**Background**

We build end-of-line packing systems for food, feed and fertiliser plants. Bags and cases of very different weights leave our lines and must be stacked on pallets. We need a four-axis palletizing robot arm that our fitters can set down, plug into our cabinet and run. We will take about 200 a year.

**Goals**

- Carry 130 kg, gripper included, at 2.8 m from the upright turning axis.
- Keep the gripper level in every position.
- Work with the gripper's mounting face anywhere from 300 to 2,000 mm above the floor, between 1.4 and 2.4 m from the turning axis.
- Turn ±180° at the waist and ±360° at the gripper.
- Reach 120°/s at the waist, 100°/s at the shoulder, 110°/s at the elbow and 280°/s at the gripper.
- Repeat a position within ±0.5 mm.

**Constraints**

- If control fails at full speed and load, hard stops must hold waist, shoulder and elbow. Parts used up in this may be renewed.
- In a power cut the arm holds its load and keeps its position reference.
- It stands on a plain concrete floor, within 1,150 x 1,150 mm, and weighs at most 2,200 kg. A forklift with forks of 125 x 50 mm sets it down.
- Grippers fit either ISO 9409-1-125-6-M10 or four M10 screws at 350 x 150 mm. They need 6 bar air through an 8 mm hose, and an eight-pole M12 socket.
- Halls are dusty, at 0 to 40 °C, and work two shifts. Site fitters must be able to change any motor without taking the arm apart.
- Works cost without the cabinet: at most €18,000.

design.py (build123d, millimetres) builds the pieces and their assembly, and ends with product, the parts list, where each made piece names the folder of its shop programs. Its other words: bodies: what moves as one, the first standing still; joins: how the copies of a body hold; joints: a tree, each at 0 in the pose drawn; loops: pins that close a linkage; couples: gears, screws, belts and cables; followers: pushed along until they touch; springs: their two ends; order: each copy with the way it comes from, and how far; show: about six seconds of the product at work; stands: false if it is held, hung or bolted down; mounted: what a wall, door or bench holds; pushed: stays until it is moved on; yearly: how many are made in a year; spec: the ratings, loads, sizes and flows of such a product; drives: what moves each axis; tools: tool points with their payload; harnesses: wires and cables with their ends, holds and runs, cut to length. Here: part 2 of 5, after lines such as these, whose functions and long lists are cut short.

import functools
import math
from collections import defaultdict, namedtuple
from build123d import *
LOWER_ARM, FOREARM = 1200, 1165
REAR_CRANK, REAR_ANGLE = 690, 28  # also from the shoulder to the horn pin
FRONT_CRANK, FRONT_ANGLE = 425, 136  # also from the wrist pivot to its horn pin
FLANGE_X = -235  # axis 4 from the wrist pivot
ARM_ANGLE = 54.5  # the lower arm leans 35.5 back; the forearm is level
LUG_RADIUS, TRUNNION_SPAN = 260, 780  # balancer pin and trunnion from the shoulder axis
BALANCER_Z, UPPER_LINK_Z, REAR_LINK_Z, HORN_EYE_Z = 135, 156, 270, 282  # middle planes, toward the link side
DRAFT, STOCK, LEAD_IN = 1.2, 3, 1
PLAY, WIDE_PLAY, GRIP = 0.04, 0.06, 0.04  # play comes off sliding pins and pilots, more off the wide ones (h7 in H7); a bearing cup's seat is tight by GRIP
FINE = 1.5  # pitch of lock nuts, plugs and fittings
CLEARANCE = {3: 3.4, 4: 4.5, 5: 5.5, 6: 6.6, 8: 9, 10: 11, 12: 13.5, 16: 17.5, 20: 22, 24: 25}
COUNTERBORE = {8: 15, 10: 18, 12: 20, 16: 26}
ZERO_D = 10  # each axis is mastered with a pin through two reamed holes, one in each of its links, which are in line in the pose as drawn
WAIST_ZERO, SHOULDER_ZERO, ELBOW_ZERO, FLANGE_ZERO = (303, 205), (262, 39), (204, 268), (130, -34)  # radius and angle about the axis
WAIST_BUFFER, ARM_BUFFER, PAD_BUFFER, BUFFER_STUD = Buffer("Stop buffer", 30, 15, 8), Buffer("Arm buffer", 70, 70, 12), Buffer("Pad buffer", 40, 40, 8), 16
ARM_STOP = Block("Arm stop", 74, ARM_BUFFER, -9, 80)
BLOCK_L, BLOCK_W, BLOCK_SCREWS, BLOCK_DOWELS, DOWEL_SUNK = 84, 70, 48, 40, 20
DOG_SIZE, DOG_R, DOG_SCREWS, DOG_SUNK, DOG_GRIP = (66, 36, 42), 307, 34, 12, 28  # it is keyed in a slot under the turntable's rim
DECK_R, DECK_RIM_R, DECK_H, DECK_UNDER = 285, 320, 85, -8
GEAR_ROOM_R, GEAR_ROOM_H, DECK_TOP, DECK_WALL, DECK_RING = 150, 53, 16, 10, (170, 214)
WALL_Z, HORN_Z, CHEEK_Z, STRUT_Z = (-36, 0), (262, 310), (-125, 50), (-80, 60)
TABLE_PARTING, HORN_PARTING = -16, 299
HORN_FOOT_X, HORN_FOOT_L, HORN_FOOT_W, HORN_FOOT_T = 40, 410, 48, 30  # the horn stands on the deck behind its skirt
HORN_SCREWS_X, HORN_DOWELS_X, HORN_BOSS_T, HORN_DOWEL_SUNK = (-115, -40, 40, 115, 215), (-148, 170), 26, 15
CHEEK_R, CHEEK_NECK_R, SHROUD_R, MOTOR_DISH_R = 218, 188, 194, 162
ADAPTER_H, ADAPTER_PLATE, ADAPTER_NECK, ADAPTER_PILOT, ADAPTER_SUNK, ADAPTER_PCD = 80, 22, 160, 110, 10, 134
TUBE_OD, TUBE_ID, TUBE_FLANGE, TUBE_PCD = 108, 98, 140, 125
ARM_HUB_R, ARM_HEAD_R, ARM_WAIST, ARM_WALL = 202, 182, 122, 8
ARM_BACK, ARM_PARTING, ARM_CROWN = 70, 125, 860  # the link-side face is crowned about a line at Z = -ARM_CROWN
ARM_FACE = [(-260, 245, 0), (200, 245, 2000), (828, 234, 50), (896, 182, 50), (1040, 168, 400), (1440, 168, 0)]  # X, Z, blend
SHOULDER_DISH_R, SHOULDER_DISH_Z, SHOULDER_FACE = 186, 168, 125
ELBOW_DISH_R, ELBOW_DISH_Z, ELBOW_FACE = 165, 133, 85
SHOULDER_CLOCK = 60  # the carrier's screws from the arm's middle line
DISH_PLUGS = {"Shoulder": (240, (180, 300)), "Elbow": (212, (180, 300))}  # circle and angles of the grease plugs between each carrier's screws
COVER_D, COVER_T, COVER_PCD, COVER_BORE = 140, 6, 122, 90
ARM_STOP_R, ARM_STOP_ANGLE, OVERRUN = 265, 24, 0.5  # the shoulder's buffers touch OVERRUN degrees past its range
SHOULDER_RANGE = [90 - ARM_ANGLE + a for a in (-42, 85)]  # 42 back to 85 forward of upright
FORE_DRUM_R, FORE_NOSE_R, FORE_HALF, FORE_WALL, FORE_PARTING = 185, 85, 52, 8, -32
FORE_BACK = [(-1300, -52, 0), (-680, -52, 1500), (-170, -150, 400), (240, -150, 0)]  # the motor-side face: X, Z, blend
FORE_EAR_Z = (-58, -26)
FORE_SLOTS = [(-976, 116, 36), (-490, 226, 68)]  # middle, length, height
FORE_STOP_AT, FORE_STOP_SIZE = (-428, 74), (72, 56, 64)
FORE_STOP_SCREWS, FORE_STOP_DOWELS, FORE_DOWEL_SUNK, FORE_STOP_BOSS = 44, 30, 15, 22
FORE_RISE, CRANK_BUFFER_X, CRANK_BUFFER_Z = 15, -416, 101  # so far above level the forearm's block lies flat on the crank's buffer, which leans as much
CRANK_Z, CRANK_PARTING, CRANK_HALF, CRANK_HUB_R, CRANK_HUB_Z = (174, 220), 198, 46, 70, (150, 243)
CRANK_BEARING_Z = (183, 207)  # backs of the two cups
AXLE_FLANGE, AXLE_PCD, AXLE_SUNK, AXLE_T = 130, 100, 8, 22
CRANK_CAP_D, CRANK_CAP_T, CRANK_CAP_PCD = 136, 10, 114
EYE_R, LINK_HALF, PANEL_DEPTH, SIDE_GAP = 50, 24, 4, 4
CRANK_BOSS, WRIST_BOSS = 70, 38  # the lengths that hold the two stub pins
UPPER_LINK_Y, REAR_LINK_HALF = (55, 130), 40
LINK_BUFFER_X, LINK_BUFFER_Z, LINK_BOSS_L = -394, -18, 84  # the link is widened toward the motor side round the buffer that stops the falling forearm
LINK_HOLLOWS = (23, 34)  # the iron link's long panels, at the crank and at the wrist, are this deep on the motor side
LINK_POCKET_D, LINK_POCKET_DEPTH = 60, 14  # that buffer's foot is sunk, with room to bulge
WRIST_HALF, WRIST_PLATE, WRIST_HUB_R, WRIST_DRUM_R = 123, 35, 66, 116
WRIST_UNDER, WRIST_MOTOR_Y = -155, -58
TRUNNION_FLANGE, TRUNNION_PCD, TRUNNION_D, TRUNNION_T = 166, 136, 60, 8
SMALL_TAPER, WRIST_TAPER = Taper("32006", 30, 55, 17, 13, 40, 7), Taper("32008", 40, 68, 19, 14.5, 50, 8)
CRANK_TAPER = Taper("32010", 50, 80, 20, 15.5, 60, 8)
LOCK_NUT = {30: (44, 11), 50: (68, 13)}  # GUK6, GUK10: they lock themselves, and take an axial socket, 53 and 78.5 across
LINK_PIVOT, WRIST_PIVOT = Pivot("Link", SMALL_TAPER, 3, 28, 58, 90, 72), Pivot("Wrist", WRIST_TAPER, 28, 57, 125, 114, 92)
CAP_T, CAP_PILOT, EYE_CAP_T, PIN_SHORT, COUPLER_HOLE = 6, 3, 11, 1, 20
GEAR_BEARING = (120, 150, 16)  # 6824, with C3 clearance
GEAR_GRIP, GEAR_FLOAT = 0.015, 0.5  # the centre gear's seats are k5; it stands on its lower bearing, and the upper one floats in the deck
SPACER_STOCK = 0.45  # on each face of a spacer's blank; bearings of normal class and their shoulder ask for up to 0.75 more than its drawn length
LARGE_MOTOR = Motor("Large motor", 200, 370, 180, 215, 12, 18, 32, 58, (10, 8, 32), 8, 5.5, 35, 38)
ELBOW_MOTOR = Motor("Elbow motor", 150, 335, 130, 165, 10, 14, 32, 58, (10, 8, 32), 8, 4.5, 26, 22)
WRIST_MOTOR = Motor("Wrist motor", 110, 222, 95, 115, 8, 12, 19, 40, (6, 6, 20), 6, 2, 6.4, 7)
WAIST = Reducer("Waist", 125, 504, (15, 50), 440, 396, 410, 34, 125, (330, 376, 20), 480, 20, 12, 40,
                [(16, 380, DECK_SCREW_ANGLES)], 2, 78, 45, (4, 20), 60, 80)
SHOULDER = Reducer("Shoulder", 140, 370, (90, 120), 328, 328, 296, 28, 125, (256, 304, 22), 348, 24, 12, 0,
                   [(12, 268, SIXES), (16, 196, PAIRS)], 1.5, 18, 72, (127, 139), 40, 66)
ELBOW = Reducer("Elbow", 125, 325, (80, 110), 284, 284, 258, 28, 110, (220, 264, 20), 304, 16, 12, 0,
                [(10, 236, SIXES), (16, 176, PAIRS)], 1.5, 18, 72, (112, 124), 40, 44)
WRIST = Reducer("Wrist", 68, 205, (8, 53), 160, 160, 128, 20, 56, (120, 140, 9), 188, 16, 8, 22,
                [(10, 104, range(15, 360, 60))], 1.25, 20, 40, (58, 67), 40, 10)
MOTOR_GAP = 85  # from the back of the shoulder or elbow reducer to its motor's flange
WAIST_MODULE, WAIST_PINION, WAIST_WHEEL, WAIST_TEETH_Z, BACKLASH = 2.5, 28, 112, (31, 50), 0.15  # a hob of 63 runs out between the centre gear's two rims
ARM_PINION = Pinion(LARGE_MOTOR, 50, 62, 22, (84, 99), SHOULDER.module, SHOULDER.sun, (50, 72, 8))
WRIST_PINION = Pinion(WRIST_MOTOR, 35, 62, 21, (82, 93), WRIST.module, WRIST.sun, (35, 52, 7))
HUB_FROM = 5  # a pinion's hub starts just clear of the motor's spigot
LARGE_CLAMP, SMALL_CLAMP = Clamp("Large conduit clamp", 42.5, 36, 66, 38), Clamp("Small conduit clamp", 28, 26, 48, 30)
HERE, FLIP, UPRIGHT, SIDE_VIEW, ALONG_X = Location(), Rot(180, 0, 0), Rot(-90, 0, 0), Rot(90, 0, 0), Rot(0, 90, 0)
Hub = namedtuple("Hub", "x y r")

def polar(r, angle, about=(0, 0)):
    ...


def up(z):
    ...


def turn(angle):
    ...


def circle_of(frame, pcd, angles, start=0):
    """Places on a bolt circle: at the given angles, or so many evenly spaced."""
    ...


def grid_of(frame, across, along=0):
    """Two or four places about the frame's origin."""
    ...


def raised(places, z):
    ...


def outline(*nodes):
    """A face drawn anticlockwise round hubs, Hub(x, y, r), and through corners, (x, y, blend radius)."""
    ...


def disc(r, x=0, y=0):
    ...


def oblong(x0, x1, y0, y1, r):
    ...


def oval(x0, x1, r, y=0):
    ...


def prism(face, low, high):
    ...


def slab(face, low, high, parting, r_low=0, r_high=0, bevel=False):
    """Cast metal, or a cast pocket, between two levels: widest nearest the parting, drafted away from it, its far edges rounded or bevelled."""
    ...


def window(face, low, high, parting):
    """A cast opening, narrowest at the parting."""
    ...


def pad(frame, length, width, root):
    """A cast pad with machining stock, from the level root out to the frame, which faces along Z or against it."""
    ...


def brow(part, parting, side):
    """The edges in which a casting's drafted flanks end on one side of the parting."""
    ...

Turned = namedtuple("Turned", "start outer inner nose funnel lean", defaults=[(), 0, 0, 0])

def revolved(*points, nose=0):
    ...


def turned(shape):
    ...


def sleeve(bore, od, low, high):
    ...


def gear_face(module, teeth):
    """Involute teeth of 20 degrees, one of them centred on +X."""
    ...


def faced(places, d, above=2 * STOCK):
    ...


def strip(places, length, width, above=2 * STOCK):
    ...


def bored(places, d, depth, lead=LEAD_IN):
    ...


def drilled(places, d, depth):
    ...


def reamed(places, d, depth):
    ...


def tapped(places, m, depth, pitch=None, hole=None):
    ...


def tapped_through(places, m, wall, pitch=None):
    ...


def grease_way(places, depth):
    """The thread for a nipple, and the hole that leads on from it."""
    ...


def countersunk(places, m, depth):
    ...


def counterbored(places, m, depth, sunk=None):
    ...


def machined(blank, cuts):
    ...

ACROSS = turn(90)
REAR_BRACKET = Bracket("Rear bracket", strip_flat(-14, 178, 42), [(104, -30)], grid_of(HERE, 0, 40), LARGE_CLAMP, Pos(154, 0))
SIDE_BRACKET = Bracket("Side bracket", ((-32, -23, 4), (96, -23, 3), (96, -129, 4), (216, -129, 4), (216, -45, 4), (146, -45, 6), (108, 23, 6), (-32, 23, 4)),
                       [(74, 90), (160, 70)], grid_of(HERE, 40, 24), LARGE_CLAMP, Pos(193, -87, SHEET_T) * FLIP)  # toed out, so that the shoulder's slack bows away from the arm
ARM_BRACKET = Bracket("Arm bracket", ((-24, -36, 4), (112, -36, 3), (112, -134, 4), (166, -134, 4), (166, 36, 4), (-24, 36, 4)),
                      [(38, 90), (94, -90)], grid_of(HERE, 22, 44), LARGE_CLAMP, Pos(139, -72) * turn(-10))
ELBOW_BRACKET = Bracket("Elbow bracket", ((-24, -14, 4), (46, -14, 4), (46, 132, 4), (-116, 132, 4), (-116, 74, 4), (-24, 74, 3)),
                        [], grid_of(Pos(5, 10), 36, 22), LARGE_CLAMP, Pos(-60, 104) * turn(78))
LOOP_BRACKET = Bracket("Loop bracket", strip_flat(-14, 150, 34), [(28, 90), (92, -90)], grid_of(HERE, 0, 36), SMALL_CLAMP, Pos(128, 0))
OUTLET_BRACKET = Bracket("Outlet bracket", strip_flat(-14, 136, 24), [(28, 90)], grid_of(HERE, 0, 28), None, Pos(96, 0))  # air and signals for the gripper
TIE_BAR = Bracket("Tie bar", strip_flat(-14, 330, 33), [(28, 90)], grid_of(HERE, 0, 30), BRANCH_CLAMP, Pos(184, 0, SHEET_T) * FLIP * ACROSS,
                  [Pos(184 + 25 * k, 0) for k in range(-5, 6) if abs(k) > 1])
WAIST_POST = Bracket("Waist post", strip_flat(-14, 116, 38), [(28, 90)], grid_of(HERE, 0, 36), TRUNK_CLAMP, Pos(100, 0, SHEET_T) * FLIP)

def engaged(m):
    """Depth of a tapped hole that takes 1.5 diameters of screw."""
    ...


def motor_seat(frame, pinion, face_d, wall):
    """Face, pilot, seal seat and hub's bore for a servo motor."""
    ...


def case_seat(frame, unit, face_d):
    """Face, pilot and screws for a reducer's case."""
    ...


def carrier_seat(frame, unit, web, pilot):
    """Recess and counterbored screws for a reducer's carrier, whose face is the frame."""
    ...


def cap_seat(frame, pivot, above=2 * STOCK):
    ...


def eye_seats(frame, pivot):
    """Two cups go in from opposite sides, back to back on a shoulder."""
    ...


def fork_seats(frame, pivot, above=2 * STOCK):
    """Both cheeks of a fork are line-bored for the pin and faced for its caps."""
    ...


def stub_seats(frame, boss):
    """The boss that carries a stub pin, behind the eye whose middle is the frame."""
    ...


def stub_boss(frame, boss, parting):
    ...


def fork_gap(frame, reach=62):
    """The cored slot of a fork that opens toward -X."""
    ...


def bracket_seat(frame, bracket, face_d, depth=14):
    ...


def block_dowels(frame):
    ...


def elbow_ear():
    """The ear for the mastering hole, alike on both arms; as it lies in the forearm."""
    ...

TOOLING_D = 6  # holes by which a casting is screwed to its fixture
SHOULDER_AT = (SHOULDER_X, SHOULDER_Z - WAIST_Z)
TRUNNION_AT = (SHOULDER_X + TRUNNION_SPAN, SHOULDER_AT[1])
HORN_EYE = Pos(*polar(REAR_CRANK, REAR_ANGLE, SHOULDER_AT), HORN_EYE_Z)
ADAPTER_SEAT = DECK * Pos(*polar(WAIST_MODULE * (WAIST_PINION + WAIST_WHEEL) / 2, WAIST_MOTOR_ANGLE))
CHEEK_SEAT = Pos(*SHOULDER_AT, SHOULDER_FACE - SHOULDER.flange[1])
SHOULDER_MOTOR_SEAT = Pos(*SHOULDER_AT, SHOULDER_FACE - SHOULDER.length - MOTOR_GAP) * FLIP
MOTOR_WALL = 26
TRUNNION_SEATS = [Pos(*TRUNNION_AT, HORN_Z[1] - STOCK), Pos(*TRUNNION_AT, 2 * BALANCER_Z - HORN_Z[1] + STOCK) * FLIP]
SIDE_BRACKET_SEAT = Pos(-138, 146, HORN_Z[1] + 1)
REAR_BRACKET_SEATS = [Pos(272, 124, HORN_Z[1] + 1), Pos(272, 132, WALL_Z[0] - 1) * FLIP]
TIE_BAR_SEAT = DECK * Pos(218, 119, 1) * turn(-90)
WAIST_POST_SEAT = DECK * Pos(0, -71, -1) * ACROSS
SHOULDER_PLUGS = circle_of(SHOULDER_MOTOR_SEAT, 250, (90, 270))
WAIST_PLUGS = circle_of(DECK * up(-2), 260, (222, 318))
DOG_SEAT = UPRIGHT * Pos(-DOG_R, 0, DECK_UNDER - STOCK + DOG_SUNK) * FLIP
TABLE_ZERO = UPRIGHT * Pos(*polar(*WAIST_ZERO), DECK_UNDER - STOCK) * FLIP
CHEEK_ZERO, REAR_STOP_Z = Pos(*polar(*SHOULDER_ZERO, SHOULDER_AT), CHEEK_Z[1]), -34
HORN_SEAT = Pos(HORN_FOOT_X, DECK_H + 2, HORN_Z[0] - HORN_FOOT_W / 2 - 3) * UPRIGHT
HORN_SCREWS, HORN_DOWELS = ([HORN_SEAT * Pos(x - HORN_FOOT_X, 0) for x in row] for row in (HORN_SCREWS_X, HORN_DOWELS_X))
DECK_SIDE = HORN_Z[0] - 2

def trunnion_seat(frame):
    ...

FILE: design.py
TABLE_CUTS = [
    faced(UPRIGHT * up(DECK_UNDER) * FLIP, WAIST.pilot + 6), *carrier_seat(UPRIGHT, WAIST, DECK_H, -DECK_UNDER),
    bored(UPRIGHT * up(GEAR_ROOM_H) * FLIP, GEAR_BEARING[1], GEAR_BEARING[2] + 1 + GEAR_FLOAT),
    bored(UPRIGHT * up(GEAR_ROOM_H + GEAR_BEARING[2] + 1 + GEAR_FLOAT) * FLIP, TUBE_OD, DECK_H - GEAR_ROOM_H - GEAR_BEARING[2]),
    faced(ADAPTER_SEAT, ADAPTER_NECK + 12), bored(ADAPTER_SEAT, ADAPTER_PILOT, ADAPTER_SUNK), tapped(circle_of(ADAPTER_SEAT, ADAPTER_PCD, 6), 10, engaged(10)),
    faced(WAIST_PLUGS, 24), tapped(WAIST_PLUGS, 12, 16, FINE, DECK_H - GEAR_ROOM_H),
    *case_seat(CHEEK_SEAT, SHOULDER, SHOULDER.flange_d + 6),
    *motor_seat(SHOULDER_MOTOR_SEAT, ARM_PINION, 290, MOTOR_WALL), tapped(circle_of(SHOULDER_MOTOR_SEAT, LARGE_MOTOR.pcd, 4, 45), 12, 20, hole=23),
    tapped(SHOULDER_PLUGS, 12, 16, FINE, MOTOR_WALL + 6),
    *trunnion_seat(TRUNNION_SEATS[1]), strip(DOG_SEAT, DOG_SIZE[0] + 24, DOG_SIZE[1], DOG_SUNK + 1), tapped(grid_of(DOG_SEAT, DOG_SCREWS), 12, 22, hole=25),
    reamed(TABLE_ZERO, ZERO_D, 28), reamed(CHEEK_ZERO, ZERO_D, 36), drilled(CHEEK_ZERO * up(REAR_STOP_Z - CHEEK_Z[1]) * FLIP, ZERO_D + 2, 54),
    strip(HORN_SEAT, HORN_FOOT_L + 20, HORN_FOOT_W + 4), tapped_through(HORN_SCREWS, 16, HORN_BOSS_T), reamed(HORN_DOWELS, 16, HORN_DOWEL_SUNK + 1),
    *bracket_seat(REAR_BRACKET_SEATS[1], REAR_BRACKET, 70), *bracket_seat(TIE_BAR_SEAT, TIE_BAR, 60), *bracket_seat(WAIST_POST_SEAT, WAIST_POST, 96, 8)]
TABLE_TOOLING = [drilled(circle_of(UPRIGHT * up(DECK_UNDER - STOCK) * FLIP, 2 * DECK_RIM_R - 30, (-40, 158)), TOOLING_D, 32)]


def struck_face(side):
    """The root and the tip of the face that the lower arm's rear (-1) or forward (1) buffer lands flat on."""
    block = Pos(*SHOULDER_AT) * turn(ARM_ANGLE + ARM_STOP_ANGLE + SHOULDER_RANGE[side > 0] + side * OVERRUN) * Pos(ARM_STOP_R + ARM_STOP.buffer_x, 0)
    return [tuple((block * Pos(x, side * (BLOCK_W / 2 + ARM_BUFFER.length - 1))).position)[:2] for x in (-86, 38)]


@functools.cache
def table_casting():
    sx, sy = SHOULDER_AT
    under, motor_z = DECK_UNDER - STOCK, SHOULDER_MOTOR_SEAT.position.Z
    with BuildPart() as table:
        with BuildPart():  # the wall from the cheek to the inner trunnion, with its window and the arch for the cables
            add(slab(outline((-260, 40, 8), (262, 40, 8), Hub(*TRUNNION_AT, 88), (-260, 532, 8)), *WALL_Z, TABLE_PARTING, 6, 6))
            add(slab(disc(TRUNNION_FLANGE / 2 - 2, *TRUNNION_AT), 2 * BALANCER_Z - HORN_Z[1], 2 * BALANCER_Z - HORN_Z[0], TABLE_PARTING, r_high=3))
            add(window(disc(65, -128, sy), -60, 30, TABLE_PARTING), mode=Mode.SUBTRACT)
            arch = outline((-123, 0, 10), (216, 0, 10), (216, 351, 70), (-43, 351, 40), (-51, 236, 30), (-123, 206, 20))
            add(window(arch, -60, 30, TABLE_PARTING), mode=Mode.SUBTRACT)
            hollow = outline((-46, 369, 12), (234, 369, 86), (234, 176, 12), (325, 176, 12), (388, 282, 12), (270, 296, 60), (270, 459, 12), (-46, 492, 12))
            add(slab(hollow, -60, TABLE_PARTING - 1, -60, r_high=5, bevel=True), mode=Mode.SUBTRACT)  # behind the waist motor
        with BuildPart():  # the ribbed strut under the cheek; its nose is the shoulder's forward stop
            root, tip = struck_face(1)
            add(slab(outline((-262, 24, 10), (-126, 24, 10), (-126, 165, 30), (-230, 270, 10), (*root, 10), (*tip, 8), (-648, 158, 8), (-520, 146, 60),
                             (-425, 146, 60), (-330, 66, 30)), *STRUT_Z, TABLE_PARTING, 5, 5))
            pockets = [outline((-322, 96, 8), (-306, 96, 8), (-306, 176, 8), (-384, 150, 8)), outline((-290, 96, 8), (-226, 96, 8), (-226, 236, 8), (-290, 186, 8)),
                       outline((-210, 96, 8), (-144, 96, 8), (-144, 158, 8), (-210, 224, 8))]
            pockets.append(outline((-616, 166, 8), (-480, 156, 8), (-545, 193, 8)))  # leaves 28 of metal under the struck face
            add([slab(pocket, -4, 70, 70, r_low=3, bevel=True) for pocket in pockets], mode=Mode.SUBTRACT)
            add([slab(pocket, -130, -28, -130, r_high=3, bevel=True) for pocket in pockets], mode=Mode.SUBTRACT)
        with BuildSketch() as deck:
            Polygon((0, under), (DECK_RIM_R, under), (DECK_RIM_R, 16), (DECK_R, 16), (DECK_R, DECK_H), (0, DECK_H), align=None)
            chamfer([v for v in deck.vertices() if v.X > 0 and v.Y > 0], 4)
        revolve(axis=Axis.Y)
        add(prism(oblong(-200, 200, 26, DECK_H + 1, 0), DECK_SIDE, DECK_RIM_R), mode=Mode.SUBTRACT)  # room for the horn's skirt
        add(prism(oblong(-174, 254, 35, DECK_H - 5, 8), 100, DECK_SIDE))
        add(HORN_SEAT * prism(oblong(-HORN_FOOT_L / 2, HORN_FOOT_L / 2, -HORN_FOOT_W / 2, HORN_FOOT_W / 2, 8), -12, STOCK))
        add(DOG_SEAT * prism(oblong(-DOG_SIZE[0] / 2, DOG_SIZE[0] / 2, -44, 44, 8), -32, DOG_SUNK))  # ear for the dog of the waist stop
        add(slab(disc(CHEEK_R, sx, sy), -44, CHEEK_Z[1], TABLE_PARTING, 8, 4, bevel=True))
        add(slab(disc(CHEEK_NECK_R, sx, sy), CHEEK_Z[0], -30, TABLE_PARTING, r_low=7, bevel=True))
        rear_stop = [polar(200, 26, SHOULDER_AT), polar(285, 36, SHOULDER_AT), *struck_face(-1)[::-1]]
        add(slab(outline(*[(x, y, 8) for x, y in rear_stop]), REAR_STOP_Z, CHEEK_Z[1], TABLE_PARTING, 4, 2))
        add(ADAPTER_SEAT * prism(disc(ADAPTER_NECK / 2 + 3), -5, STOCK))
        add(TIE_BAR_SEAT * prism(oblong(-13, 13, -26, 26, 8), -30, STOCK))
        add(pad(REAR_BRACKET_SEATS[1], 26, 60, WALL_Z[0] + 8))
        add(slab(disc(SHROUD_R, sx, sy), CHEEK_SEAT.position.Z + STOCK, 70, 70), mode=Mode.SUBTRACT)
        add(slab(disc(SHOULDER.pilot / 2 - STOCK, sx, sy), motor_z + MOTOR_WALL + 2, 20, 20, r_low=12, bevel=True), mode=Mode.SUBTRACT)
        add(slab(disc(MOTOR_DISH_R, sx, sy), -140, motor_z - STOCK, -140, r_high=7, bevel=True), mode=Mode.SUBTRACT)
        add(slab(disc(LARGE_MOTOR.pilot / 2 - STOCK, sx, sy), motor_z - 10, motor_z + HUB_FROM - STOCK, -140), mode=Mode.SUBTRACT)
        with BuildPart(mode=Mode.SUBTRACT):  # the deck is a shell between its bolt ring and its rim
            add(UPRIGHT * sleeve(2 * DECK_RING[1], 2 * (DECK_R - DECK_WALL), under - 1, DECK_H - DECK_TOP))
            add(UPRIGHT * sleeve(GEAR_BEARING[1] + 36, 2 * DECK_RING[0], under - 1, DECK_H - DECK_TOP - 4))
            add([ADAPTER_SEAT * prism(disc(86), -120, 0), prism(oblong(-200, 200, -20, DECK_H, 0), DECK_SIDE - 12, DECK_RIM_R),
                 HORN_SEAT * prism(oblong(-HORN_FOOT_L / 2, HORN_FOOT_L / 2, -HORN_FOOT_W / 2, HORN_FOOT_W / 2, 8), -HORN_BOSS_T, 0)], mode=Mode.SUBTRACT)
        add([UPRIGHT * prism(disc(GEAR_ROOM_R), under - 1, GEAR_ROOM_H), UPRIGHT * prism(disc(TUBE_OD / 2 - 4), 0, DECK_H + 1),
             ADAPTER_SEAT * prism(disc(45), 9 - DECK_H, 10)], mode=Mode.SUBTRACT)
    return table.part


def make_turntable():
    return machined(table_casting(), TABLE_TOOLING + TABLE_CUTS)


# ================================================================ horn, drawn as it stands on the turntable
HORN_FOOT_Y = (HORN_SEAT.position.Y, HORN_SEAT.position.Y + HORN_FOOT_T)
HORN_LIFT = (273, 349)  # takes an eye bolt
HORN_CUTS = [
    strip([Pos(HORN_FOOT_X, y + side * 11, HORN_Z[0] - 1) * FLIP for y, side in zip(HORN_FOOT_Y, (-1, 1))], HORN_FOOT_L + 24, 22, HORN_FOOT_W + 4),
    *trunnion_seat(TRUNNION_SEATS[0]), *eye_seats(HORN_EYE, LINK_PIVOT), tapped(Pos(*HORN_LIFT, HORN_Z[1]), 20, 30, hole=35),
    *bracket_seat(SIDE_BRACKET_SEAT, SIDE_BRACKET, 84), *bracket_seat(REAR_BRACKET_SEATS[0], REAR_BRACKET, 70),
    drilled([p * FLIP for p in HORN_SCREWS], CLEARANCE[16], HORN_FOOT_T + 1), reamed([p * FLIP for p in HORN_DOWELS], 16, HORN_FOOT_T + 1)]
HORN_TOOLING = [drilled([Pos(x, y, HORN_Z[1]) for x, y in (HORN_LIFT, (215, 590), (190, 200), (20, 140))], TOOLING_D, 50)]


@functools.cache
def horn_casting():
    hx, hy, _ = HORN_EYE.position
    x0, x1 = HORN_FOOT_X - HORN_FOOT_L / 2, HORN_FOOT_X + HORN_FOOT_L / 2
    with BuildPart() as horn:
        add(slab(outline((-177, 30, 10), (258, 30, 10), Hub(*TRUNNION_AT, 88), Hub(hx, hy, 52), (142, 174, 125), (-177, 171, 10)), *HORN_Z, HORN_PARTING, r_high=5))
        add(slab(disc(EYE_R - 4, hx, hy), HORN_EYE_Z - LINK_PIVOT.eye, HORN_Z[0], HORN_Z[0]))
        add(slab(oblong(x0, x1, HORN_FOOT_Y[0] - STOCK, HORN_FOOT_Y[1] + STOCK, 4), HORN_Z[0] - HORN_FOOT_W - 3, HORN_Z[0], HORN_Z[0]))
        add([pad(SIDE_BRACKET_SEAT, 62, 40, HORN_Z[1] - 8), pad(REAR_BRACKET_SEATS[0], 26, 60, HORN_Z[1] - 8)])
        hollows = (oblong(-160, 244, 44, 74, 12),  # on the balancer's side
                   outline((-96, 126, 12), (240, 126, 14), (250, 178, 14), (326, 178, 14), (380, 276, 14), (250, 320, 40), (250, 440, 40), (340, 484, 14),
                           (256, 616, 14), (164, 616, 14), (164, 154, 145), (-96, 154, 12)))
        add([slab(hollow, HORN_Z[0] - 2, HORN_Z[1] - 12, 0, r_high=8) for hollow in hollows], mode=Mode.SUBTRACT)
    return horn.part


def make_horn():
    return machined(horn_casting(), HORN_TOOLING + HORN_CUTS)


# ================================================================ lower arm, from the shoulder axis, X toward the elbow
LUG_EYE = Pos(0, -LUG_RADIUS, BALANCER_Z) * ACROSS
SHOULDER_DISH, ELBOW_DISH = up(SHOULDER_DISH_Z), Pos(LOWER_ARM, 0, ELBOW_DISH_Z)
ARM_BRACKET_SEAT, SPARE_PAD = (Pos(x, y, 246) * turn(180) for x, y in ((532, 50), (770, 62)))
GAUGE_PAD = Pos(955, -55, ARM_BACK - 14) * FLIP  # takes a dial gauge
ARM_BLOCK = turn(ARM_STOP_ANGLE) * Pos(ARM_STOP_R, 0, ARM_BACK - 6) * FLIP
SLING_LUG, SLING_Z = Pos(LOWER_ARM, 0) * turn(-122), (-16, 24)
ARM_EAR = Pos(LOWER_ARM, 0, -16) * turn(-ARM_ANGLE)
ARM_ZEROS = [turn(-ARM_ANGLE) * Pos(*polar(*SHOULDER_ZERO), ARM_BACK - 6) * FLIP, ARM_EAR * Pos(*polar(*ELBOW_ZERO)) * FLIP]
CARRIER_PILOT = 6
SHOULDER_CARRIER = up(SHOULDER_FACE) * turn(SHOULDER_CLOCK)
ARM_PLUGS = circle_of(SHOULDER_DISH * turn(SHOULDER_CLOCK), *DISH_PLUGS["Shoulder"]) + circle_of(ELBOW_DISH, *DISH_PLUGS["Elbow"])
ARM_CUTS = [
    faced(SHOULDER_DISH, 310), *carrier_seat(SHOULDER_CARRIER, SHOULDER, SHOULDER_DISH_Z - SHOULDER_FACE, CARRIER_PILOT),
    bored(SHOULDER_DISH, COVER_BORE, SHOULDER_DISH_Z - SHOULDER_FACE + 1), tapped(circle_of(SHOULDER_DISH, COVER_PCD, 4, 45), 6, 14),
    faced(ELBOW_DISH, 274), *carrier_seat(Pos(LOWER_ARM, 0, ELBOW_FACE), ELBOW, ELBOW_DISH_Z - ELBOW_FACE, CARRIER_PILOT),
    bored(ELBOW_DISH, AXLE_FLANGE, AXLE_SUNK), tapped(circle_of(ELBOW_DISH * up(-AXLE_SUNK), AXLE_PCD, 8), 10, engaged(10) + 2),
    *fork_seats(LUG_EYE, LINK_PIVOT, 14),
    *bracket_seat(ARM_BRACKET_SEAT, ARM_BRACKET, 100, 28), *bracket_seat(SPARE_PAD, ARM_BRACKET, 100, 28),
    faced(GAUGE_PAD, 110), tapped(grid_of(GAUGE_PAD, 30, 56), 8, 14),
    faced(ARM_BLOCK, 116), tapped(grid_of(ARM_BLOCK, BLOCK_SCREWS), 16, 27, hole=31), block_dowels(ARM_BLOCK),
    faced(ARM_ZEROS[0], 46), reamed(ARM_ZEROS, ZERO_D, 18),
    tapped(ARM_PLUGS, 12, 16, FINE, ELBOW_DISH_Z - ELBOW_FACE + 1), drilled(SLING_LUG * Pos(218, 0, SLING_Z[0]) * FLIP, 16, 41)]
ARM_TOOLING = [drilled(raised(grid_of(SHOULDER_DISH, 324) + grid_of(ELBOW_DISH, 288), STOCK), TOOLING_D, 60)]


def arm_crown(wall=0):
    """All that lies behind the arm's crowned link-side face."""
    top = [(x, z - wall, r) for x, z, r in ARM_FACE[::-1]]
    side_view = SIDE_VIEW * outline((top[-1][0], -60, 0), (top[0][0], -60, 0), *top)
    axis = Axis((0, 0, -ARM_CROWN), (1, 0, 0))
    return Solid.revolve(side_view.rotate(axis, -20), 40, axis)


@functools.cache
def arm_skin():
    with BuildPart() as arm:
        add(slab(outline(Hub(0, 0, ARM_HUB_R), (430, -ARM_WAIST, 1500), (900, -ARM_WAIST, 1200), Hub(LOWER_ARM, 0, ARM_HEAD_R),
                         (900, ARM_WAIST, 1200), (430, ARM_WAIST, 1500)), ARM_BACK, 260, ARM_PARTING, r_low=14))
        add(arm_crown(), mode=Mode.INTERSECT)
        fillet(brow(arm.part, ARM_PARTING, 1), 11)
        add(slab(disc(ARM_HEAD_R + 2, LOWER_ARM), -20, ARM_PARTING, ARM_PARTING, r_low=4))  # cup round the elbow reducer
        add(SLING_LUG * slab(outline((172, -38, 6), Hub(234, 0, 14), (172, 38, 6)), *SLING_Z, SLING_Z[1], r_low=4))
        lug = outline((-122, -150, 8), (-62, -204, 50), Hub(0, -LUG_RADIUS, 56), (62, -204, 50), (122, -150, 8))
        add(slab(lug, BALANCER_Z - LINK_PIVOT.fork - STOCK, BALANCER_Z + LINK_PIVOT.fork + STOCK, ARM_PARTING, 3, 3))
        add(fork_gap(LUG_EYE, 57), mode=Mode.SUBTRACT)
        add([pad(ARM_BRACKET_SEAT, 48, 82, 228), pad(SPARE_PAD, 48, 82, 222), pad(GAUGE_PAD, 56, 88, ARM_BACK + 6), pad(ARM_BLOCK, BLOCK_L, 64, ARM_BACK + 20)])
        add([pad(ARM_ZEROS[0], 30, 30, ARM_BACK + 4), ARM_EAR * slab(elbow_ear(), 0, 90, 90)])
        add(slab(disc(SHOULDER_DISH_R + 1), SHOULDER_DISH_Z + STOCK, 260, 260, r_low=16), mode=Mode.SUBTRACT)
        add(slab(disc(ELBOW_DISH_R + 1, LOWER_ARM), ELBOW_DISH_Z + STOCK, 200, 200, r_low=14), mode=Mode.SUBTRACT)
        add(slab(disc(SHOULDER.pilot / 2 + 10), 60, SHOULDER_FACE - CARRIER_PILOT, 60, r_high=5), mode=Mode.SUBTRACT)
        add(slab(disc(ELBOW.flange_d / 2 + 9, LOWER_ARM), -30, ELBOW_FACE - CARRIER_PILOT, -30, r_high=14), mode=Mode.SUBTRACT)
    return arm.part


@functools.cache
def arm_room():
    half = ARM_WAIST - ARM_WALL
    with BuildPart() as room:
        add(slab(outline((120, -168, 14), (430, -half, 1400), (900, -half, 600), (1080, -144, 14), (1080, 144, 14), (900, half, 600), (430, half, 1400), (120, 168, 14)),
                 ARM_BACK + ARM_WALL, 260, ARM_PARTING, r_low=8))
        add(Pos(-4, 0) * arm_crown(ARM_WALL), mode=Mode.INTERSECT)
        add([prism(disc(ARM_HUB_R - 1), 0, 300), prism(disc(ARM_HEAD_R - 1, LOWER_ARM), 0, 300)], mode=Mode.SUBTRACT)
        add(ARM_BLOCK * prism(oblong(-90, 44, -90, 38, 12), -40, 0), mode=Mode.SUBTRACT)  # metal for the stop block's screws and dowels
        for x in (420, 735):  # the core stands on its prints in two windows on the motor side
            add(slab(oval(x - 62, x + 62, 30), ARM_BACK - 50, ARM_BACK + ARM_WALL + 2, ARM_PARTING))
    return room.part


def arm_casting():
    return arm_skin() - arm_room()


def make_lower_arm():
    return machined(arm_casting(), ARM_TOOLING + ARM_CUTS)

# ================================================================ forearm, from the elbow axis; the wrist lies toward -X
DRUM_SEAT = up(ELBOW_FACE - ELBOW.flange[1])
ELBOW_MOTOR_SEAT = up(ELBOW_FACE - ELBOW.length - MOTOR_GAP) * FLIP * ACROSS
ELBOW_PLUGS = circle_of(ELBOW_MOTOR_SEAT, 220, (90, 180))
NOSE_EYE = Pos(-FOREARM, 0)
FORE_STOP_SEAT = Pos(*FORE_STOP_AT, FORE_HALF + 6)
CONDUIT_END_SEAT = Pos(-186, 98, FORE_BACK[-1][1] + STOCK) * FLIP * turn(172)
THIN_CONDUIT_SEAT = Pos(-338, 30, -138) * FLIP * turn(150)
FORE_BRACKET_SEAT = Pos(-800, 12, -FORE_HALF - 8) * FLIP * turn(180)
FORE_CUTS = [
    *case_seat(DRUM_SEAT, ELBOW, 2 * FORE_DRUM_R + 6),
    *motor_seat(ELBOW_MOTOR_SEAT, ARM_PINION._replace(motor=ELBOW_MOTOR), 250, MOTOR_WALL),
    tapped(circle_of(ELBOW_MOTOR_SEAT, ELBOW_MOTOR.pcd, 4, 45), 10, 19, hole=22), tapped(ELBOW_PLUGS, 12, 16, FINE, MOTOR_WALL + 6),
    faced(NOSE_EYE * Pos(25, 0, WRIST_PIVOT.eye), 182), *eye_seats(NOSE_EYE, WRIST_PIVOT),
    reamed(Pos(*polar(*ELBOW_ZERO), FORE_EAR_Z[1]), ZERO_D, 33), faced(FORE_STOP_SEAT, 98),
    tapped_through(grid_of(FORE_STOP_SEAT, FORE_STOP_SCREWS), 12, FORE_STOP_BOSS), reamed(grid_of(FORE_STOP_SEAT, 0, FORE_STOP_DOWELS), 12, FORE_DOWEL_SUNK + 1),
    faced(CONDUIT_END_SEAT, 100), tapped_through(grid_of(CONDUIT_END_SEAT, 0, LARGE_CLAMP.screws), 6, FORE_WALL + 3),
    faced(THIN_CONDUIT_SEAT, 80), tapped(grid_of(THIN_CONDUIT_SEAT, 0, SMALL_CLAMP.screws), 6, 14),
    faced(FORE_BRACKET_SEAT, 76), tapped_through([FORE_BRACKET_SEAT * p for p in LOOP_BRACKET.screws], 6, FORE_WALL + 8)]
FORE_TOOLING_AT = ((-335, -50, -120), (-650, 0, -66), (-760, 0, -54), (-885, 0, -FORE_HALF))  # X, Y and the motor-side face
FORE_TOOLING = [drilled([Pos(x, y, FORE_HALF) for x, y, _ in FORE_TOOLING_AT], TOOLING_D, 14), drilled([Pos(*at) * FLIP for at in FORE_TOOLING_AT], TOOLING_D, 22)]


def fore_back(wall=0):
    """All that lies on the link side of the forearm's motor-side face."""
    back = [(x, z + wall, r) for x, z, r in FORE_BACK]
    return SIDE_VIEW * prism(outline(*back, (back[-1][0], 100, 0), (back[0][0], 100, 0)), -300, 300)


def elbow_relief(wall=0):
    """The cone in which the lower arm's cup turns."""
    floor = DRUM_SEAT.position.Z + STOCK - wall
    return revolved((0, floor), (FORE_DRUM_R + 8 + wall / 2, floor), (310 + wall / 2, 65 - wall), (0, 65 - wall))


def fore_outline(wall=0):
    return outline(Hub(0, 0, FORE_DRUM_R - wall), (-720, FORE_NOSE_R - wall, 2500), Hub(-FOREARM, 0, FORE_NOSE_R - wall), (-720, wall - FORE_NOSE_R, 2500))


@functools.cache
def fore_skin():
    motor_z = ELBOW_MOTOR_SEAT.position.Z
    with BuildPart() as arm:
        add(slab(fore_outline(), -170, FORE_HALF, FORE_PARTING, r_high=15))
        add(fore_back(), mode=Mode.INTERSECT)
        fillet(brow(arm.part, FORE_PARTING, -1), 13)
        add(elbow_relief(), mode=Mode.SUBTRACT)
        add(slab(elbow_ear(), *FORE_EAR_Z, FORE_PARTING))
        add(slab(oval(-FOREARM, 50 - FOREARM, 64), -WRIST_PIVOT.eye, FORE_STOP_SEAT.position.Z + STOCK, FORE_PARTING, r_low=3))
        add([pad(FORE_STOP_SEAT, FORE_STOP_SIZE[0] + 4, FORE_STOP_SIZE[1] + 4, FORE_HALF - 4), pad(CONDUIT_END_SEAT, 40, 86, -128), pad(THIN_CONDUIT_SEAT, 32, 66, -108),
             pad(FORE_BRACKET_SEAT, 30, 62, 4 - FORE_HALF)])
        add(slab(disc(MOTOR_DISH_R - 12), -170, motor_z - STOCK, -170, r_high=10), mode=Mode.SUBTRACT)
    return arm.part


@functools.cache
def fore_room():
    with BuildPart() as room:
        add(slab(fore_outline(FORE_WALL), -170, FORE_HALF - FORE_WALL, FORE_PARTING, r_high=6))
        add(fore_back(FORE_WALL), mode=Mode.INTERSECT)
        add([elbow_relief(FORE_WALL + 2), prism(oblong(-150, 300, -300, 300, 0), -200, 100), prism(disc(FORE_DRUM_R - 4), -200, 100),
             prism(disc(52, -FOREARM), -200, 100)], mode=Mode.SUBTRACT)
        boss, low = FORE_STOP_SIZE[0] / 2 + 2, -FORE_STOP_SIZE[1] / 2  # under the stop block the wall is thicker, and a rib ties it to the other walls
        add([FORE_STOP_SEAT * prism(oblong(-half, half, low, 90, 4), -depth, 0) for half, depth in ((boss, FORE_STOP_BOSS), (5, 200))], mode=Mode.SUBTRACT)
        for x, length, height in FORE_SLOTS:  # the core's prints leave the oval windows
            add(slab(oval(x - (length - height) / 2, x + (length - height) / 2, height / 2 + 2, 6), -150, FORE_HALF + 40, FORE_PARTING))
        add(slab(disc(ELBOW.pilot / 2 - STOCK), ELBOW_MOTOR_SEAT.position.Z + MOTOR_WALL + 2, 20, FORE_PARTING, r_low=16))
    return room.part


def fore_casting():
    return fore_skin() - fore_room()


def make_forearm():
    return machined(fore_casting(), FORE_TOOLING + FORE_CUTS)


# ================================================================ bell crank, from the elbow axis
CRANK_FORK = Pos(*polar(FRONT_CRANK, FRONT_ANGLE), UPPER_LINK_Z) * turn(FRONT_ANGLE + 180)
CRANK_STUB = Pos(*polar(REAR_CRANK, REAR_ANGLE), REAR_LINK_Z)
CRANK_CAP_SEAT = up(CRANK_HUB_Z[1])
CRANK_LUG = turn(-FORE_RISE) * Pos(CRANK_BUFFER_X, FORE_STOP_AT[1] + FORE_STOP_SIZE[1] / 2 + PAD_BUFFER.length, CRANK_BUFFER_Z)
CRANK_BUFFER = CRANK_LUG * SIDE_VIEW
CRANK_CUTS = [
    faced(CRANK_CAP_SEAT, 2 * CRANK_HUB_R + 6), tapped(circle_of(CRANK_CAP_SEAT, CRANK_CAP_PCD, 6, 30), 6, 13),
    bored(CRANK_CAP_SEAT, CRANK_TAPER.od - GRIP, CRANK_HUB_Z[1] - CRANK_BEARING_Z[1]),
    bored(up(CRANK_HUB_Z[0]) * FLIP, CRANK_TAPER.od - GRIP, CRANK_BEARING_Z[0] - CRANK_HUB_Z[0]),
    bored(up(CRANK_BEARING_Z[1]), CRANK_TAPER.od - 7, CRANK_BEARING_Z[1] - CRANK_BEARING_Z[0] + 1, 0),
    *fork_seats(CRANK_FORK, LINK_PIVOT, 24), *stub_seats(CRANK_STUB, CRANK_BOSS), tapped(CRANK_BUFFER, PAD_BUFFER.stud, BUFFER_STUD + 3)]
CRANK_TOOLING = [drilled([Pos(x, y, CRANK_PARTING + 8) for x, y in ((-120, 208), (20, 184), (150, 150), (230, 192))], TOOLING_D, 18)]


def sunk_panels(face, low, high, back=PANEL_DEPTH):
    """The panels cast into both faces of a bar; back is the depth on the motor side."""
    return [slab(face, high - PANEL_DEPTH, high + 1, high + 1, r_low=3), slab(face, low - 1, low + back, low - 1, r_high=3)]


def fork_block(parting, length, run_out, bar):
    """A fork's head about its pin; toward +X it runs out into a bar that lies between the levels bar."""
    half = LINK_PIVOT.fork + STOCK
    with BuildPart() as head:
        add(slab(outline(Hub(0, 0, EYE_R + 2), (run_out, -REAR_LINK_HALF - 3, 8), (run_out, REAR_LINK_HALF + 3, 8)), -half, half, parting, 3, 3))
        ramps = outline((-70, -half - 1, 0), (length, -half - 1, 0), (run_out + 1, bar[0], 0), (run_out + 1, bar[1], 0), (length, half + 1, 0), (-70, half + 1, 0))
        add(SIDE_VIEW * prism(ramps, -80, 80), mode=Mode.INTERSECT)
    return head.part


@functools.cache
def crank_casting():
    low, high = CRANK_PARTING - 17, CRANK_PARTING + 17
    with BuildPart() as crank:  # a thin web with a rim along its top joins the two arms
        add(slab(outline((0, 0, 8), (590, 320, 8), (584, 348, 8), (380, 240, 600), (20, 224, 800), (-232, 284, 8), (-235, 250, 8)), low, high, CRANK_PARTING, 3, 3))
        web = outline((0, 14, 8), (256, 140, 8), (256, 216, 8), (20, 204, 800), (-214, 258, 6))
        add([slab(web, high - 9, high + 1, high + 1), slab(web, low - 1, low + 9, low - 1)], mode=Mode.SUBTRACT)
        add(window(outline((0, 30, 8), (122, 100, 14), (100, 152, 24), (-110, 165, 10)), low, high, CRANK_PARTING), mode=Mode.SUBTRACT)
        for length, angle in ((REAR_CRANK, REAR_ANGLE), (FRONT_CRANK - 30, FRONT_ANGLE)):
            add(turn(angle) * slab(oblong(20, length, -CRANK_HALF, CRANK_HALF, 8), *CRANK_Z, CRANK_PARTING, 4, 4))
            add([turn(angle) * p for p in sunk_panels(oblong(82, length - 50, 11 - CRANK_HALF, CRANK_HALF - 11, 12), *CRANK_Z)], mode=Mode.SUBTRACT)
        add(slab(disc(CRANK_HUB_R), CRANK_HUB_Z[0], CRANK_HUB_Z[1] + STOCK, CRANK_PARTING, r_low=4))
        add(stub_boss(CRANK_STUB, CRANK_BOSS, CRANK_PARTING))
        add(CRANK_FORK * fork_block(CRANK_PARTING - UPPER_LINK_Z, 82, 124, (CRANK_Z[0] + 6 - UPPER_LINK_Z, CRANK_Z[1] - 8 - UPPER_LINK_Z)))
        half, (x, y, _) = PAD_BUFFER.d / 2 + 2, (CRANK_LUG.inverse() * CRANK_FORK).position  # a lug on the fork carries the buffer that stops the rising forearm
        add(CRANK_LUG * slab(outline((-half - 4, 0, 3), (half + 4, 0, 3), Hub(x, y, EYE_R - 2)), -half, half, half))
        add(fork_gap(CRANK_FORK, 72), mode=Mode.SUBTRACT)
    return crank.part


def make_bell_crank():
    return machined(crank_casting(), CRANK_TOOLING + CRANK_CUTS)


# ================================================================ levelling links, each about its own middle plane
REAR_FORK, REAR_EYE = up(HORN_EYE_Z - REAR_LINK_Z), Pos(LOWER_ARM, 0)
REAR_LINK_CUTS = [*fork_seats(REAR_FORK, LINK_PIVOT), *cap_seat(REAR_EYE * up(LINK_PIVOT.eye), LINK_PIVOT), *eye_seats(REAR_EYE, LINK_PIVOT)]
LINK_POCKET = Pos(LINK_BUFFER_X, UPPER_LINK_Y[0], LINK_BUFFER_Z) * SIDE_VIEW
LINK_BUFFER = LINK_POCKET * up(-LINK_POCKET_DEPTH)
UPPER_LINK_CUTS = [*cap_seat(NOSE_EYE * up(LINK_PIVOT.eye), LINK_PIVOT), *eye_seats(HERE, LINK_PIVOT), *eye_seats(NOSE_EYE, LINK_PIVOT),
                   bored(LINK_POCKET, LINK_POCKET_D, LINK_POCKET_DEPTH, 0), tapped(LINK_BUFFER, PAD_BUFFER.stud, BUFFER_STUD + 3)]
REAR_LINK_TOOLING = [drilled([Pos(x, 0, LINK_HALF - PANEL_DEPTH) for x in (260, 520, 670, 1040)], TOOLING_D, 2 * LINK_HALF)]
UPPER_LINK_TOOLING = [drilled([Pos(x, sum(UPPER_LINK_Y) / 2, LINK_HALF - PANEL_DEPTH) for x in (-130, -620, 130 - FOREARM)], TOOLING_D, 2 * LINK_HALF)]


@functools.cache
def rear_link_casting():
    shift = REAR_FORK.position.Z
    with BuildPart() as link:
        add(slab(oblong(70, LOWER_ARM, -REAR_LINK_HALF, REAR_LINK_HALF, 8), -LINK_HALF, LINK_HALF, 0, 5, 5))
        for x0, x1 in ((178, 537), (650, 1094)):
            add(sunk_panels(oval(x0, x1, 28), -LINK_HALF, LINK_HALF), mode=Mode.SUBTRACT)
        add(slab(disc(EYE_R, LOWER_ARM), -LINK_PIVOT.eye, LINK_PIVOT.eye + STOCK, 0, r_low=3))
        add(REAR_FORK * fork_block(-shift, 86, 112, (8 - LINK_HALF - shift, LINK_HALF - 8 - shift)))
        add(fork_gap(REAR_FORK), mode=Mode.SUBTRACT)
    return link.part


def make_rear_link():
    return machined(rear_link_casting(), REAR_LINK_TOOLING + REAR_LINK_CUTS)


@functools.cache
def upper_link_casting():
    low, high = UPPER_LINK_Y
    with BuildPart() as link:
        add(slab(outline(Hub(0, 0, EYE_R - 6), (-28, high, 110), (28 - FOREARM, high, 110), Hub(-FOREARM, 0, EYE_R - 6), (64 - FOREARM, low, 36), (-64, low, 36)),
                 -LINK_HALF, LINK_HALF, 0, 7, 7))
        y0, y1 = low + 16, high - 16
        add(sunk_panels(oblong(-576, -428, y0, y1, 10), -LINK_HALF, LINK_HALF), mode=Mode.SUBTRACT)
        panels = (outline((-368, y0, 10), (-62, y0, 40), (-36, 56, 6), (-12, 78, 6), (-46, y1, 70), (-368, y1, 10)),
                  outline((-592, y1, 10), (46 - FOREARM, y1, 70), (12 - FOREARM, 78, 6), (36 - FOREARM, 56, 6), (62 - FOREARM, y0, 40), (-592, y0, 10)))
        for panel, hollow in zip(panels, LINK_HOLLOWS):
            add(sunk_panels(panel, -LINK_HALF, LINK_HALF, hollow), mode=Mode.SUBTRACT)
        add(slab(disc(EYE_R), -LINK_PIVOT.eye, LINK_PIVOT.eye, 0, 3, 3))
        add(slab(disc(EYE_R, -FOREARM), -LINK_PIVOT.eye, LINK_PIVOT.eye + STOCK, 0, r_low=3))
        back, half = 2 * LINK_BUFFER_Z - LINK_HALF, LINK_BOSS_L / 2
        with BuildPart():  # the buffer's boss runs out into the bar along two ramps
            add(Pos(LINK_BUFFER_X, 0) * slab(oblong(-4 * half, 4 * half, low + 1, high - 1, 3), back, 0, 0))
            ramps = outline((-4 * half, 1, 0), (-4 * half, 8 - LINK_HALF, 0), (-half, back, 30), (half, back, 30), (4 * half, 8 - LINK_HALF, 0), (4 * half, 1, 0))
            add(Pos(LINK_BUFFER_X, 0) * SIDE_VIEW * prism(ramps, -high, 0), mode=Mode.INTERSECT)
    return link.part


def make_upper_link():
    return machined(upper_link_casting(), UPPER_LINK_TOOLING + UPPER_LINK_CUTS)


# ================================================================ wrist housing, from the wrist pivot
WRIST_PARTING = WRIST_HALF - 17
WRIST_STUB = Pos(*polar(FRONT_CRANK, FRONT_ANGLE), UPPER_LINK_Z)
WRIST_CASE_SEAT = Pos(FLANGE_X, WRIST_UNDER) * SIDE_VIEW
WRIST_MOTOR_SEAT = Pos(FLANGE_X, WRIST_MOTOR_Y) * UPRIGHT * ACROSS
WRIST_PLUGS = circle_of(WRIST_MOTOR_SEAT, 134, (90, 270))
WRIST_BRACKET_SEAT = Pos(-157, -69, -WRIST_HALF - 2) * FLIP * turn(55)
OUTLET_SEAT = Pos(-280, -90, -WRIST_HALF - 2) * FLIP * turn(180)
WRIST_SPARES = [Pos(-106, -104, WRIST_HALF), Pos(-80, -86, WRIST_HALF)]  # for the user's fittings
WRIST_ZERO = WRIST_CASE_SEAT * Pos(*polar(*FLANGE_ZERO), -1)
WRIST_CUTS = [
    *fork_seats(HERE, WRIST_PIVOT), *stub_seats(WRIST_STUB, WRIST_BOSS), *case_seat(WRIST_CASE_SEAT, WRIST, 2 * WRIST_DRUM_R + 4),
    *motor_seat(WRIST_MOTOR_SEAT, WRIST_PINION, 158, MOTOR_WALL), tapped(circle_of(WRIST_MOTOR_SEAT, WRIST_MOTOR.pcd, 4, 45), 8, 18),
    tapped(WRIST_PLUGS, 12, 16, FINE, MOTOR_WALL + 6), *bracket_seat(WRIST_BRACKET_SEAT, LOOP_BRACKET, 66),
    *bracket_seat(OUTLET_SEAT, OUTLET_BRACKET, 58), reamed(WRIST_ZERO, ZERO_D, 30), tapped(WRIST_SPARES, 8, 14)]
WRIST_TOOLING = [drilled([WRIST_ZERO, WRIST_ZERO * Pos(0, 145)], TOOLING_D, 30),
                 drilled(WRIST_SPARES, 6.8, WRIST_PLATE + 1), drilled([p * up(-2 * WRIST_HALF) * FLIP for p in WRIST_SPARES], 6.8, WRIST_PLATE + 1)]


@functools.cache
def wrist_casting():
    hx, hy, _ = WRIST_STUB.position
    inner, under = WRIST_HALF - WRIST_PLATE, WRIST_UNDER + 1
    sole = [(-310, under, 10), (-118, under, 20), Hub(0, 0, WRIST_HUB_R)]
    with BuildPart() as wrist:
        add(slab(outline(*sole, Hub(hx, hy, EYE_R + 3)), inner, WRIST_HALF, WRIST_PARTING, r_high=5))  # the tall horn plate
        add(window(outline(Hub(-144, 66, 46), Hub(-218, 148, 46), (-276, 92, 60)), inner - 1, WRIST_HALF + 2, WRIST_PARTING), mode=Mode.SUBTRACT)
        add(slab(outline(*sole, (-310, -62, 20)), -WRIST_HALF, -inner, 0, r_low=5))  # the low cheek, and the floor between them
        extrude(outline((-300, under + 1, 0), (-119, under + 1, 20), (-65, -118, 0), (-76, -101, 4), (-122, -130, 10), (-300, -130, 0)), inner, both=True)
        add(WRIST_CASE_SEAT * prism(disc(WRIST_DRUM_R), WRIST_UNDER - WRIST_MOTOR_Y - STOCK, STOCK))
        for side in (HERE, FLIP):
            add(side * prism(disc(WRIST_HUB_R - 6), WRIST_PIVOT.eye + SIDE_GAP, WRIST_PIVOT.fork + STOCK))
        add([stub_boss(WRIST_STUB, WRIST_BOSS, WRIST_PARTING), pad(WRIST_BRACKET_SEAT, 26, 56, 6 - WRIST_HALF), pad(OUTLET_SEAT, 26, 46, 6 - WRIST_HALF)])
        add(WRIST_CASE_SEAT * slab(disc(WRIST.pilot / 2 - STOCK), WRIST_UNDER - WRIST_MOTOR_Y + MOTOR_WALL + 2, 10, 10, r_low=2), mode=Mode.SUBTRACT)
    return wrist.part


def make_wrist_housing():
    return machined(wrist_casting(), WRIST_TOOLING + WRIST_CUTS)


# ================================================================ pivots: pins, sleeves and caps
def fork_pin_shape(pivot):
    """One screw clamps cap, sleeve, cone, spacer, cone and the pin's shoulder solid, on one cheek; the thick end floats in the other cheek."""
    taper, end = pivot.taper, pivot.fork - CAP_PILOT - PIN_SHORT
    reach = pivot.back + taper.width
    return Turned(-end, [(taper.bore - PLAY, -reach), (taper.bore, reach), (taper.land - PLAY, end)])


def fork_pin_cuts(pivot):
    """Grease goes from a nipple in the thick end to a cross hole under the spacer."""
    end, d, outlet = pivot.fork - CAP_PILOT - PIN_SHORT, pivot.taper.bore, pivot.back - 3
    return [tapped(FLIP * up(end), 10, engaged(10)), grease_way(up(end), end - outlet + 2), drilled(up(outlet) * ALONG_X * up(d / 2), 3, d / 2)]


def make_fork_pin(pivot):
    return machined(turned(fork_pin_shape(pivot)), fork_pin_cuts(pivot))


def pin_sleeve_shape(pivot):
    end = pivot.fork - CAP_PILOT
    return Turned(pivot.back + pivot.taper.width, [(pivot.taper.land - PLAY, end)], [(pivot.taper.bore, end)])


def make_pin_sleeve(pivot):
    return turned(pin_sleeve_shape(pivot))


def spacer_shape(taper, half):
    """The turned blank, which is longer than any pair of bearings asks for."""
    bore, land, end = taper.bore + 0.2, 1.4, half + SPACER_STOCK
    return Turned(-end, [(taper.bore + 7, end)], [(bore, land - half), (bore + 2, half - land), (bore, end)])


def spacer_cuts(taper):
    return [drilled([turn(a) * ALONG_X * up(taper.bore / 2 + 3.5) for a in (0, 180)], 2.5, 4)]


def make_spacer(taper, half):
    """It stands between two cones, and is ground to their measured gap less 0.02, which sets 1 to 2 kN of preload whatever the screw or nut pulls.
    It is drawn for bearings of nominal width."""
    with BuildPart() as spacer:
        add(turned(spacer_shape(taper, half)))
        Cylinder(taper.od / 2, 2 * half, mode=Mode.INTERSECT)
    return machined(spacer.part, spacer_cuts(taper))


SPACERS = {"Link spacer": (SMALL_TAPER, LINK_PIVOT.back), "Wrist spacer": (WRIST_TAPER, WRIST_PIVOT.back),
           "Crank spacer": (CRANK_TAPER, (CRANK_BEARING_Z[1] - CRANK_BEARING_Z[0]) / 2)}


def pin_cap_shape(pivot):
    return Turned(-CAP_PILOT, [(pivot.taper.land - PLAY, 0), (pivot.cap, CAP_T)])


def pin_cap_cuts(pivot):
    return [countersunk(circle_of(up(CAP_T), pivot.pcd, 6, 30), 6, CAP_T + 1), countersunk(up(CAP_T), 10, CAP_T + CAP_PILOT + 1)]


def make_pin_cap(pivot):
    return machined(turned(pin_cap_shape(pivot)), pin_cap_cuts(pivot))


def pin_cover_shape(pivot):
    """It closes the cheek at the pin's free end; a grease gun reaches the nipple through it."""
    return pin_cap_shape(pivot)._replace(inner=[(COUPLER_HOLE, CAP_T)])


def make_pin_cover(pivot):
    return machined(turned(pin_cover_shape(pivot)), pin_cap_cuts(pivot)[:1])


EYE_CAP = Turned(-CAP_PILOT, [(SMALL_TAPER.od - GRIP - PLAY, 0), (LINK_PIVOT.cap, CAP_T), (56, EYE_CAP_T)], [(48, EYE_CAP_T - CAP_T), (0, EYE_CAP_T)])
EYE_CAP_CUTS = [pin_cap_cuts(LINK_PIVOT)[0], grease_way(up(EYE_CAP_T), CAP_T)]


def make_eye_cap():
    return machined(turned(EYE_CAP), EYE_CAP_CUTS)


def nut_end(taper, back):
    """A bearing seat that ends in a relief and the thread for its lock nut."""
    return [(taper.bore, back - 3), (taper.bore - 2.5, back + 0.5), (taper.bore, back + LOCK_NUT[taper.bore][1] + 0.5)]


STUB_REACH = LINK_PIVOT.back + SMALL_TAPER.width


def stub_root(boss):
    return LINK_PIVOT.eye + SIDE_GAP + boss


def stub_pin_shape(boss):
    return Turned(CAP_PILOT - stub_root(boss), [(SMALL_TAPER.land - PLAY, -STUB_REACH), *nut_end(SMALL_TAPER, STUB_REACH)])


def stub_pin_cuts(boss):
    return [tapped(up(CAP_PILOT - stub_root(boss)) * FLIP, 10, engaged(10))]


def make_stub_pin(boss):
    return machined(turned(stub_pin_shape(boss)), stub_pin_cuts(boss))


AXLE_ROOT = ELBOW_DISH_Z - AXLE_SUNK
CRANK_AXLE = Turned(AXLE_ROOT, [(AXLE_FLANGE - WIDE_PLAY, AXLE_ROOT + AXLE_T), (CRANK_TAPER.land, CRANK_BEARING_Z[0] - CRANK_TAPER.width),
                                *nut_end(CRANK_TAPER, CRANK_BEARING_Z[1] + CRANK_TAPER.width)])
CRANK_AXLE_CUTS = counterbored(circle_of(up(AXLE_ROOT + AXLE_T), AXLE_PCD, 8), 10, AXLE_T + 1)


def make_crank_axle():
    return machined(turned(CRANK_AXLE), CRANK_AXLE_CUTS)


CRANK_CAP = Turned(-CAP_PILOT, [(CRANK_TAPER.od - GRIP - PLAY, 0), (CRANK_CAP_D, CRANK_CAP_T)], [(73, 0), (0, CRANK_CAP_T)])
CRANK_NIPPLE = Pos(0, -28, CRANK_CAP_T)
CRANK_CAP_CUTS = [countersunk(circle_of(up(CRANK_CAP_T), CRANK_CAP_PCD, 6, 30), 6, CRANK_CAP_T + 1), grease_way(CRANK_NIPPLE, CRANK_CAP_T),
                  tapped_through(raised(ELBOW_BRACKET.screws, CRANK_CAP_T), 6, CRANK_CAP_T + CAP_PILOT)]


def make_crank_cap():
    return machined(turned(CRANK_CAP), CRANK_CAP_CUTS)


# ================================================================ gears and drive parts
END_SCREW_SEAT, CHIP_ROOM = 99, 8


def keyway_top(motor):
    return motor.shaft / 2 + {10: 3.3, 6: 2.8}[motor.key[0]]  # DIN 6885


def pinion_shape(pinion):
    motor, (teeth_from, end) = pinion.motor, pinion.teeth_z
    inner = [(motor.shaft, motor.shaft_l - CHIP_ROOM), (round(2 * keyway_top(motor) + 1), motor.shaft_l), (CLEARANCE[motor.end_screw], min(end, END_SCREW_SEAT))]
    return Turned(HUB_FROM, [(pinion.hub, pinion.hub_end), (pinion.neck, teeth_from), (pinion.module * (pinion.teeth + 2), end)],
                  inner + [(COUNTERBORE[8], end)] * (end > END_SCREW_SEAT))


def tooth_gaps(module, teeth, low, high):
    return prism(disc(module * (teeth / 2 + 2)), low, high) - prism(gear_face(module, teeth), low - 1, high + 1)


def make_pinion(pinion):
    motor = pinion.motor
    with BuildPart() as gear:
        add(turned(pinion_shape(pinion)))
        add(tooth_gaps(pinion.module, pinion.teeth, *pinion.teeth_z), mode=Mode.SUBTRACT)
        extrude(oblong(0, keyway_top(motor), -motor.key[0] / 2, motor.key[0] / 2, 0), motor.shaft_l - CHIP_ROOM, mode=Mode.SUBTRACT)
    return gear.part


GEAR_SEATS = (-WAIST.gears[1] - 3 - GEAR_BEARING[2], GEAR_ROOM_H + 1)  # undersides of the centre gear's two bearings
SUN_Z = (-WAIST.gears[1] - 1, 1 - WAIST.gears[0])
CENTRE_GEAR = Turned(GEAR_SEATS[0], [(GEAR_BEARING[0] + GEAR_GRIP, SUN_Z[0] - 2), (129, SUN_Z[0]), (WAIST.module * (WAIST.sun + 2), SUN_Z[1]), (148, WAIST_TEETH_Z[0]),
                                     (WAIST_MODULE * (WAIST_WHEEL + 2), WAIST_TEETH_Z[1]), (129, GEAR_SEATS[1]), (GEAR_BEARING[0] + GEAR_GRIP, GEAR_SEATS[1] + GEAR_BEARING[2])],
                     [(TUBE_OD + 2, GEAR_SEATS[1] + GEAR_BEARING[2])])


def make_centre_gear():
    with BuildPart() as gear:
        add(turned(CENTRE_GEAR))
        add([tooth_gaps(WAIST.module, WAIST.sun, *SUN_Z), tooth_gaps(WAIST_MODULE, WAIST_WHEEL, *WAIST_TEETH_Z)], mode=Mode.SUBTRACT)
    return gear.part


CORD, GROOVE_W, GROOVE_DEPTH = 3, 4, 2.4  # every O-ring is squeezed by a fifth
TUBE_RINGS_Z, TUBE_T, TUBE_PLAY = (-114, 76), 8, 0.2  # one O-ring seals in the reducer's carrier, one in the deck
TUBE_GROOVES = [step for z in TUBE_RINGS_Z for step in ((TUBE_OD - TUBE_PLAY, z - GROOVE_W / 2), (TUBE_OD - 2 * GROOVE_DEPTH, z + GROOVE_W / 2))]
TUBE_UNDER, TUBE_TOP = -WAIST.back - TUBE_T, DECK_H - 4  # under its flange it runs on as the land for the sump's seal
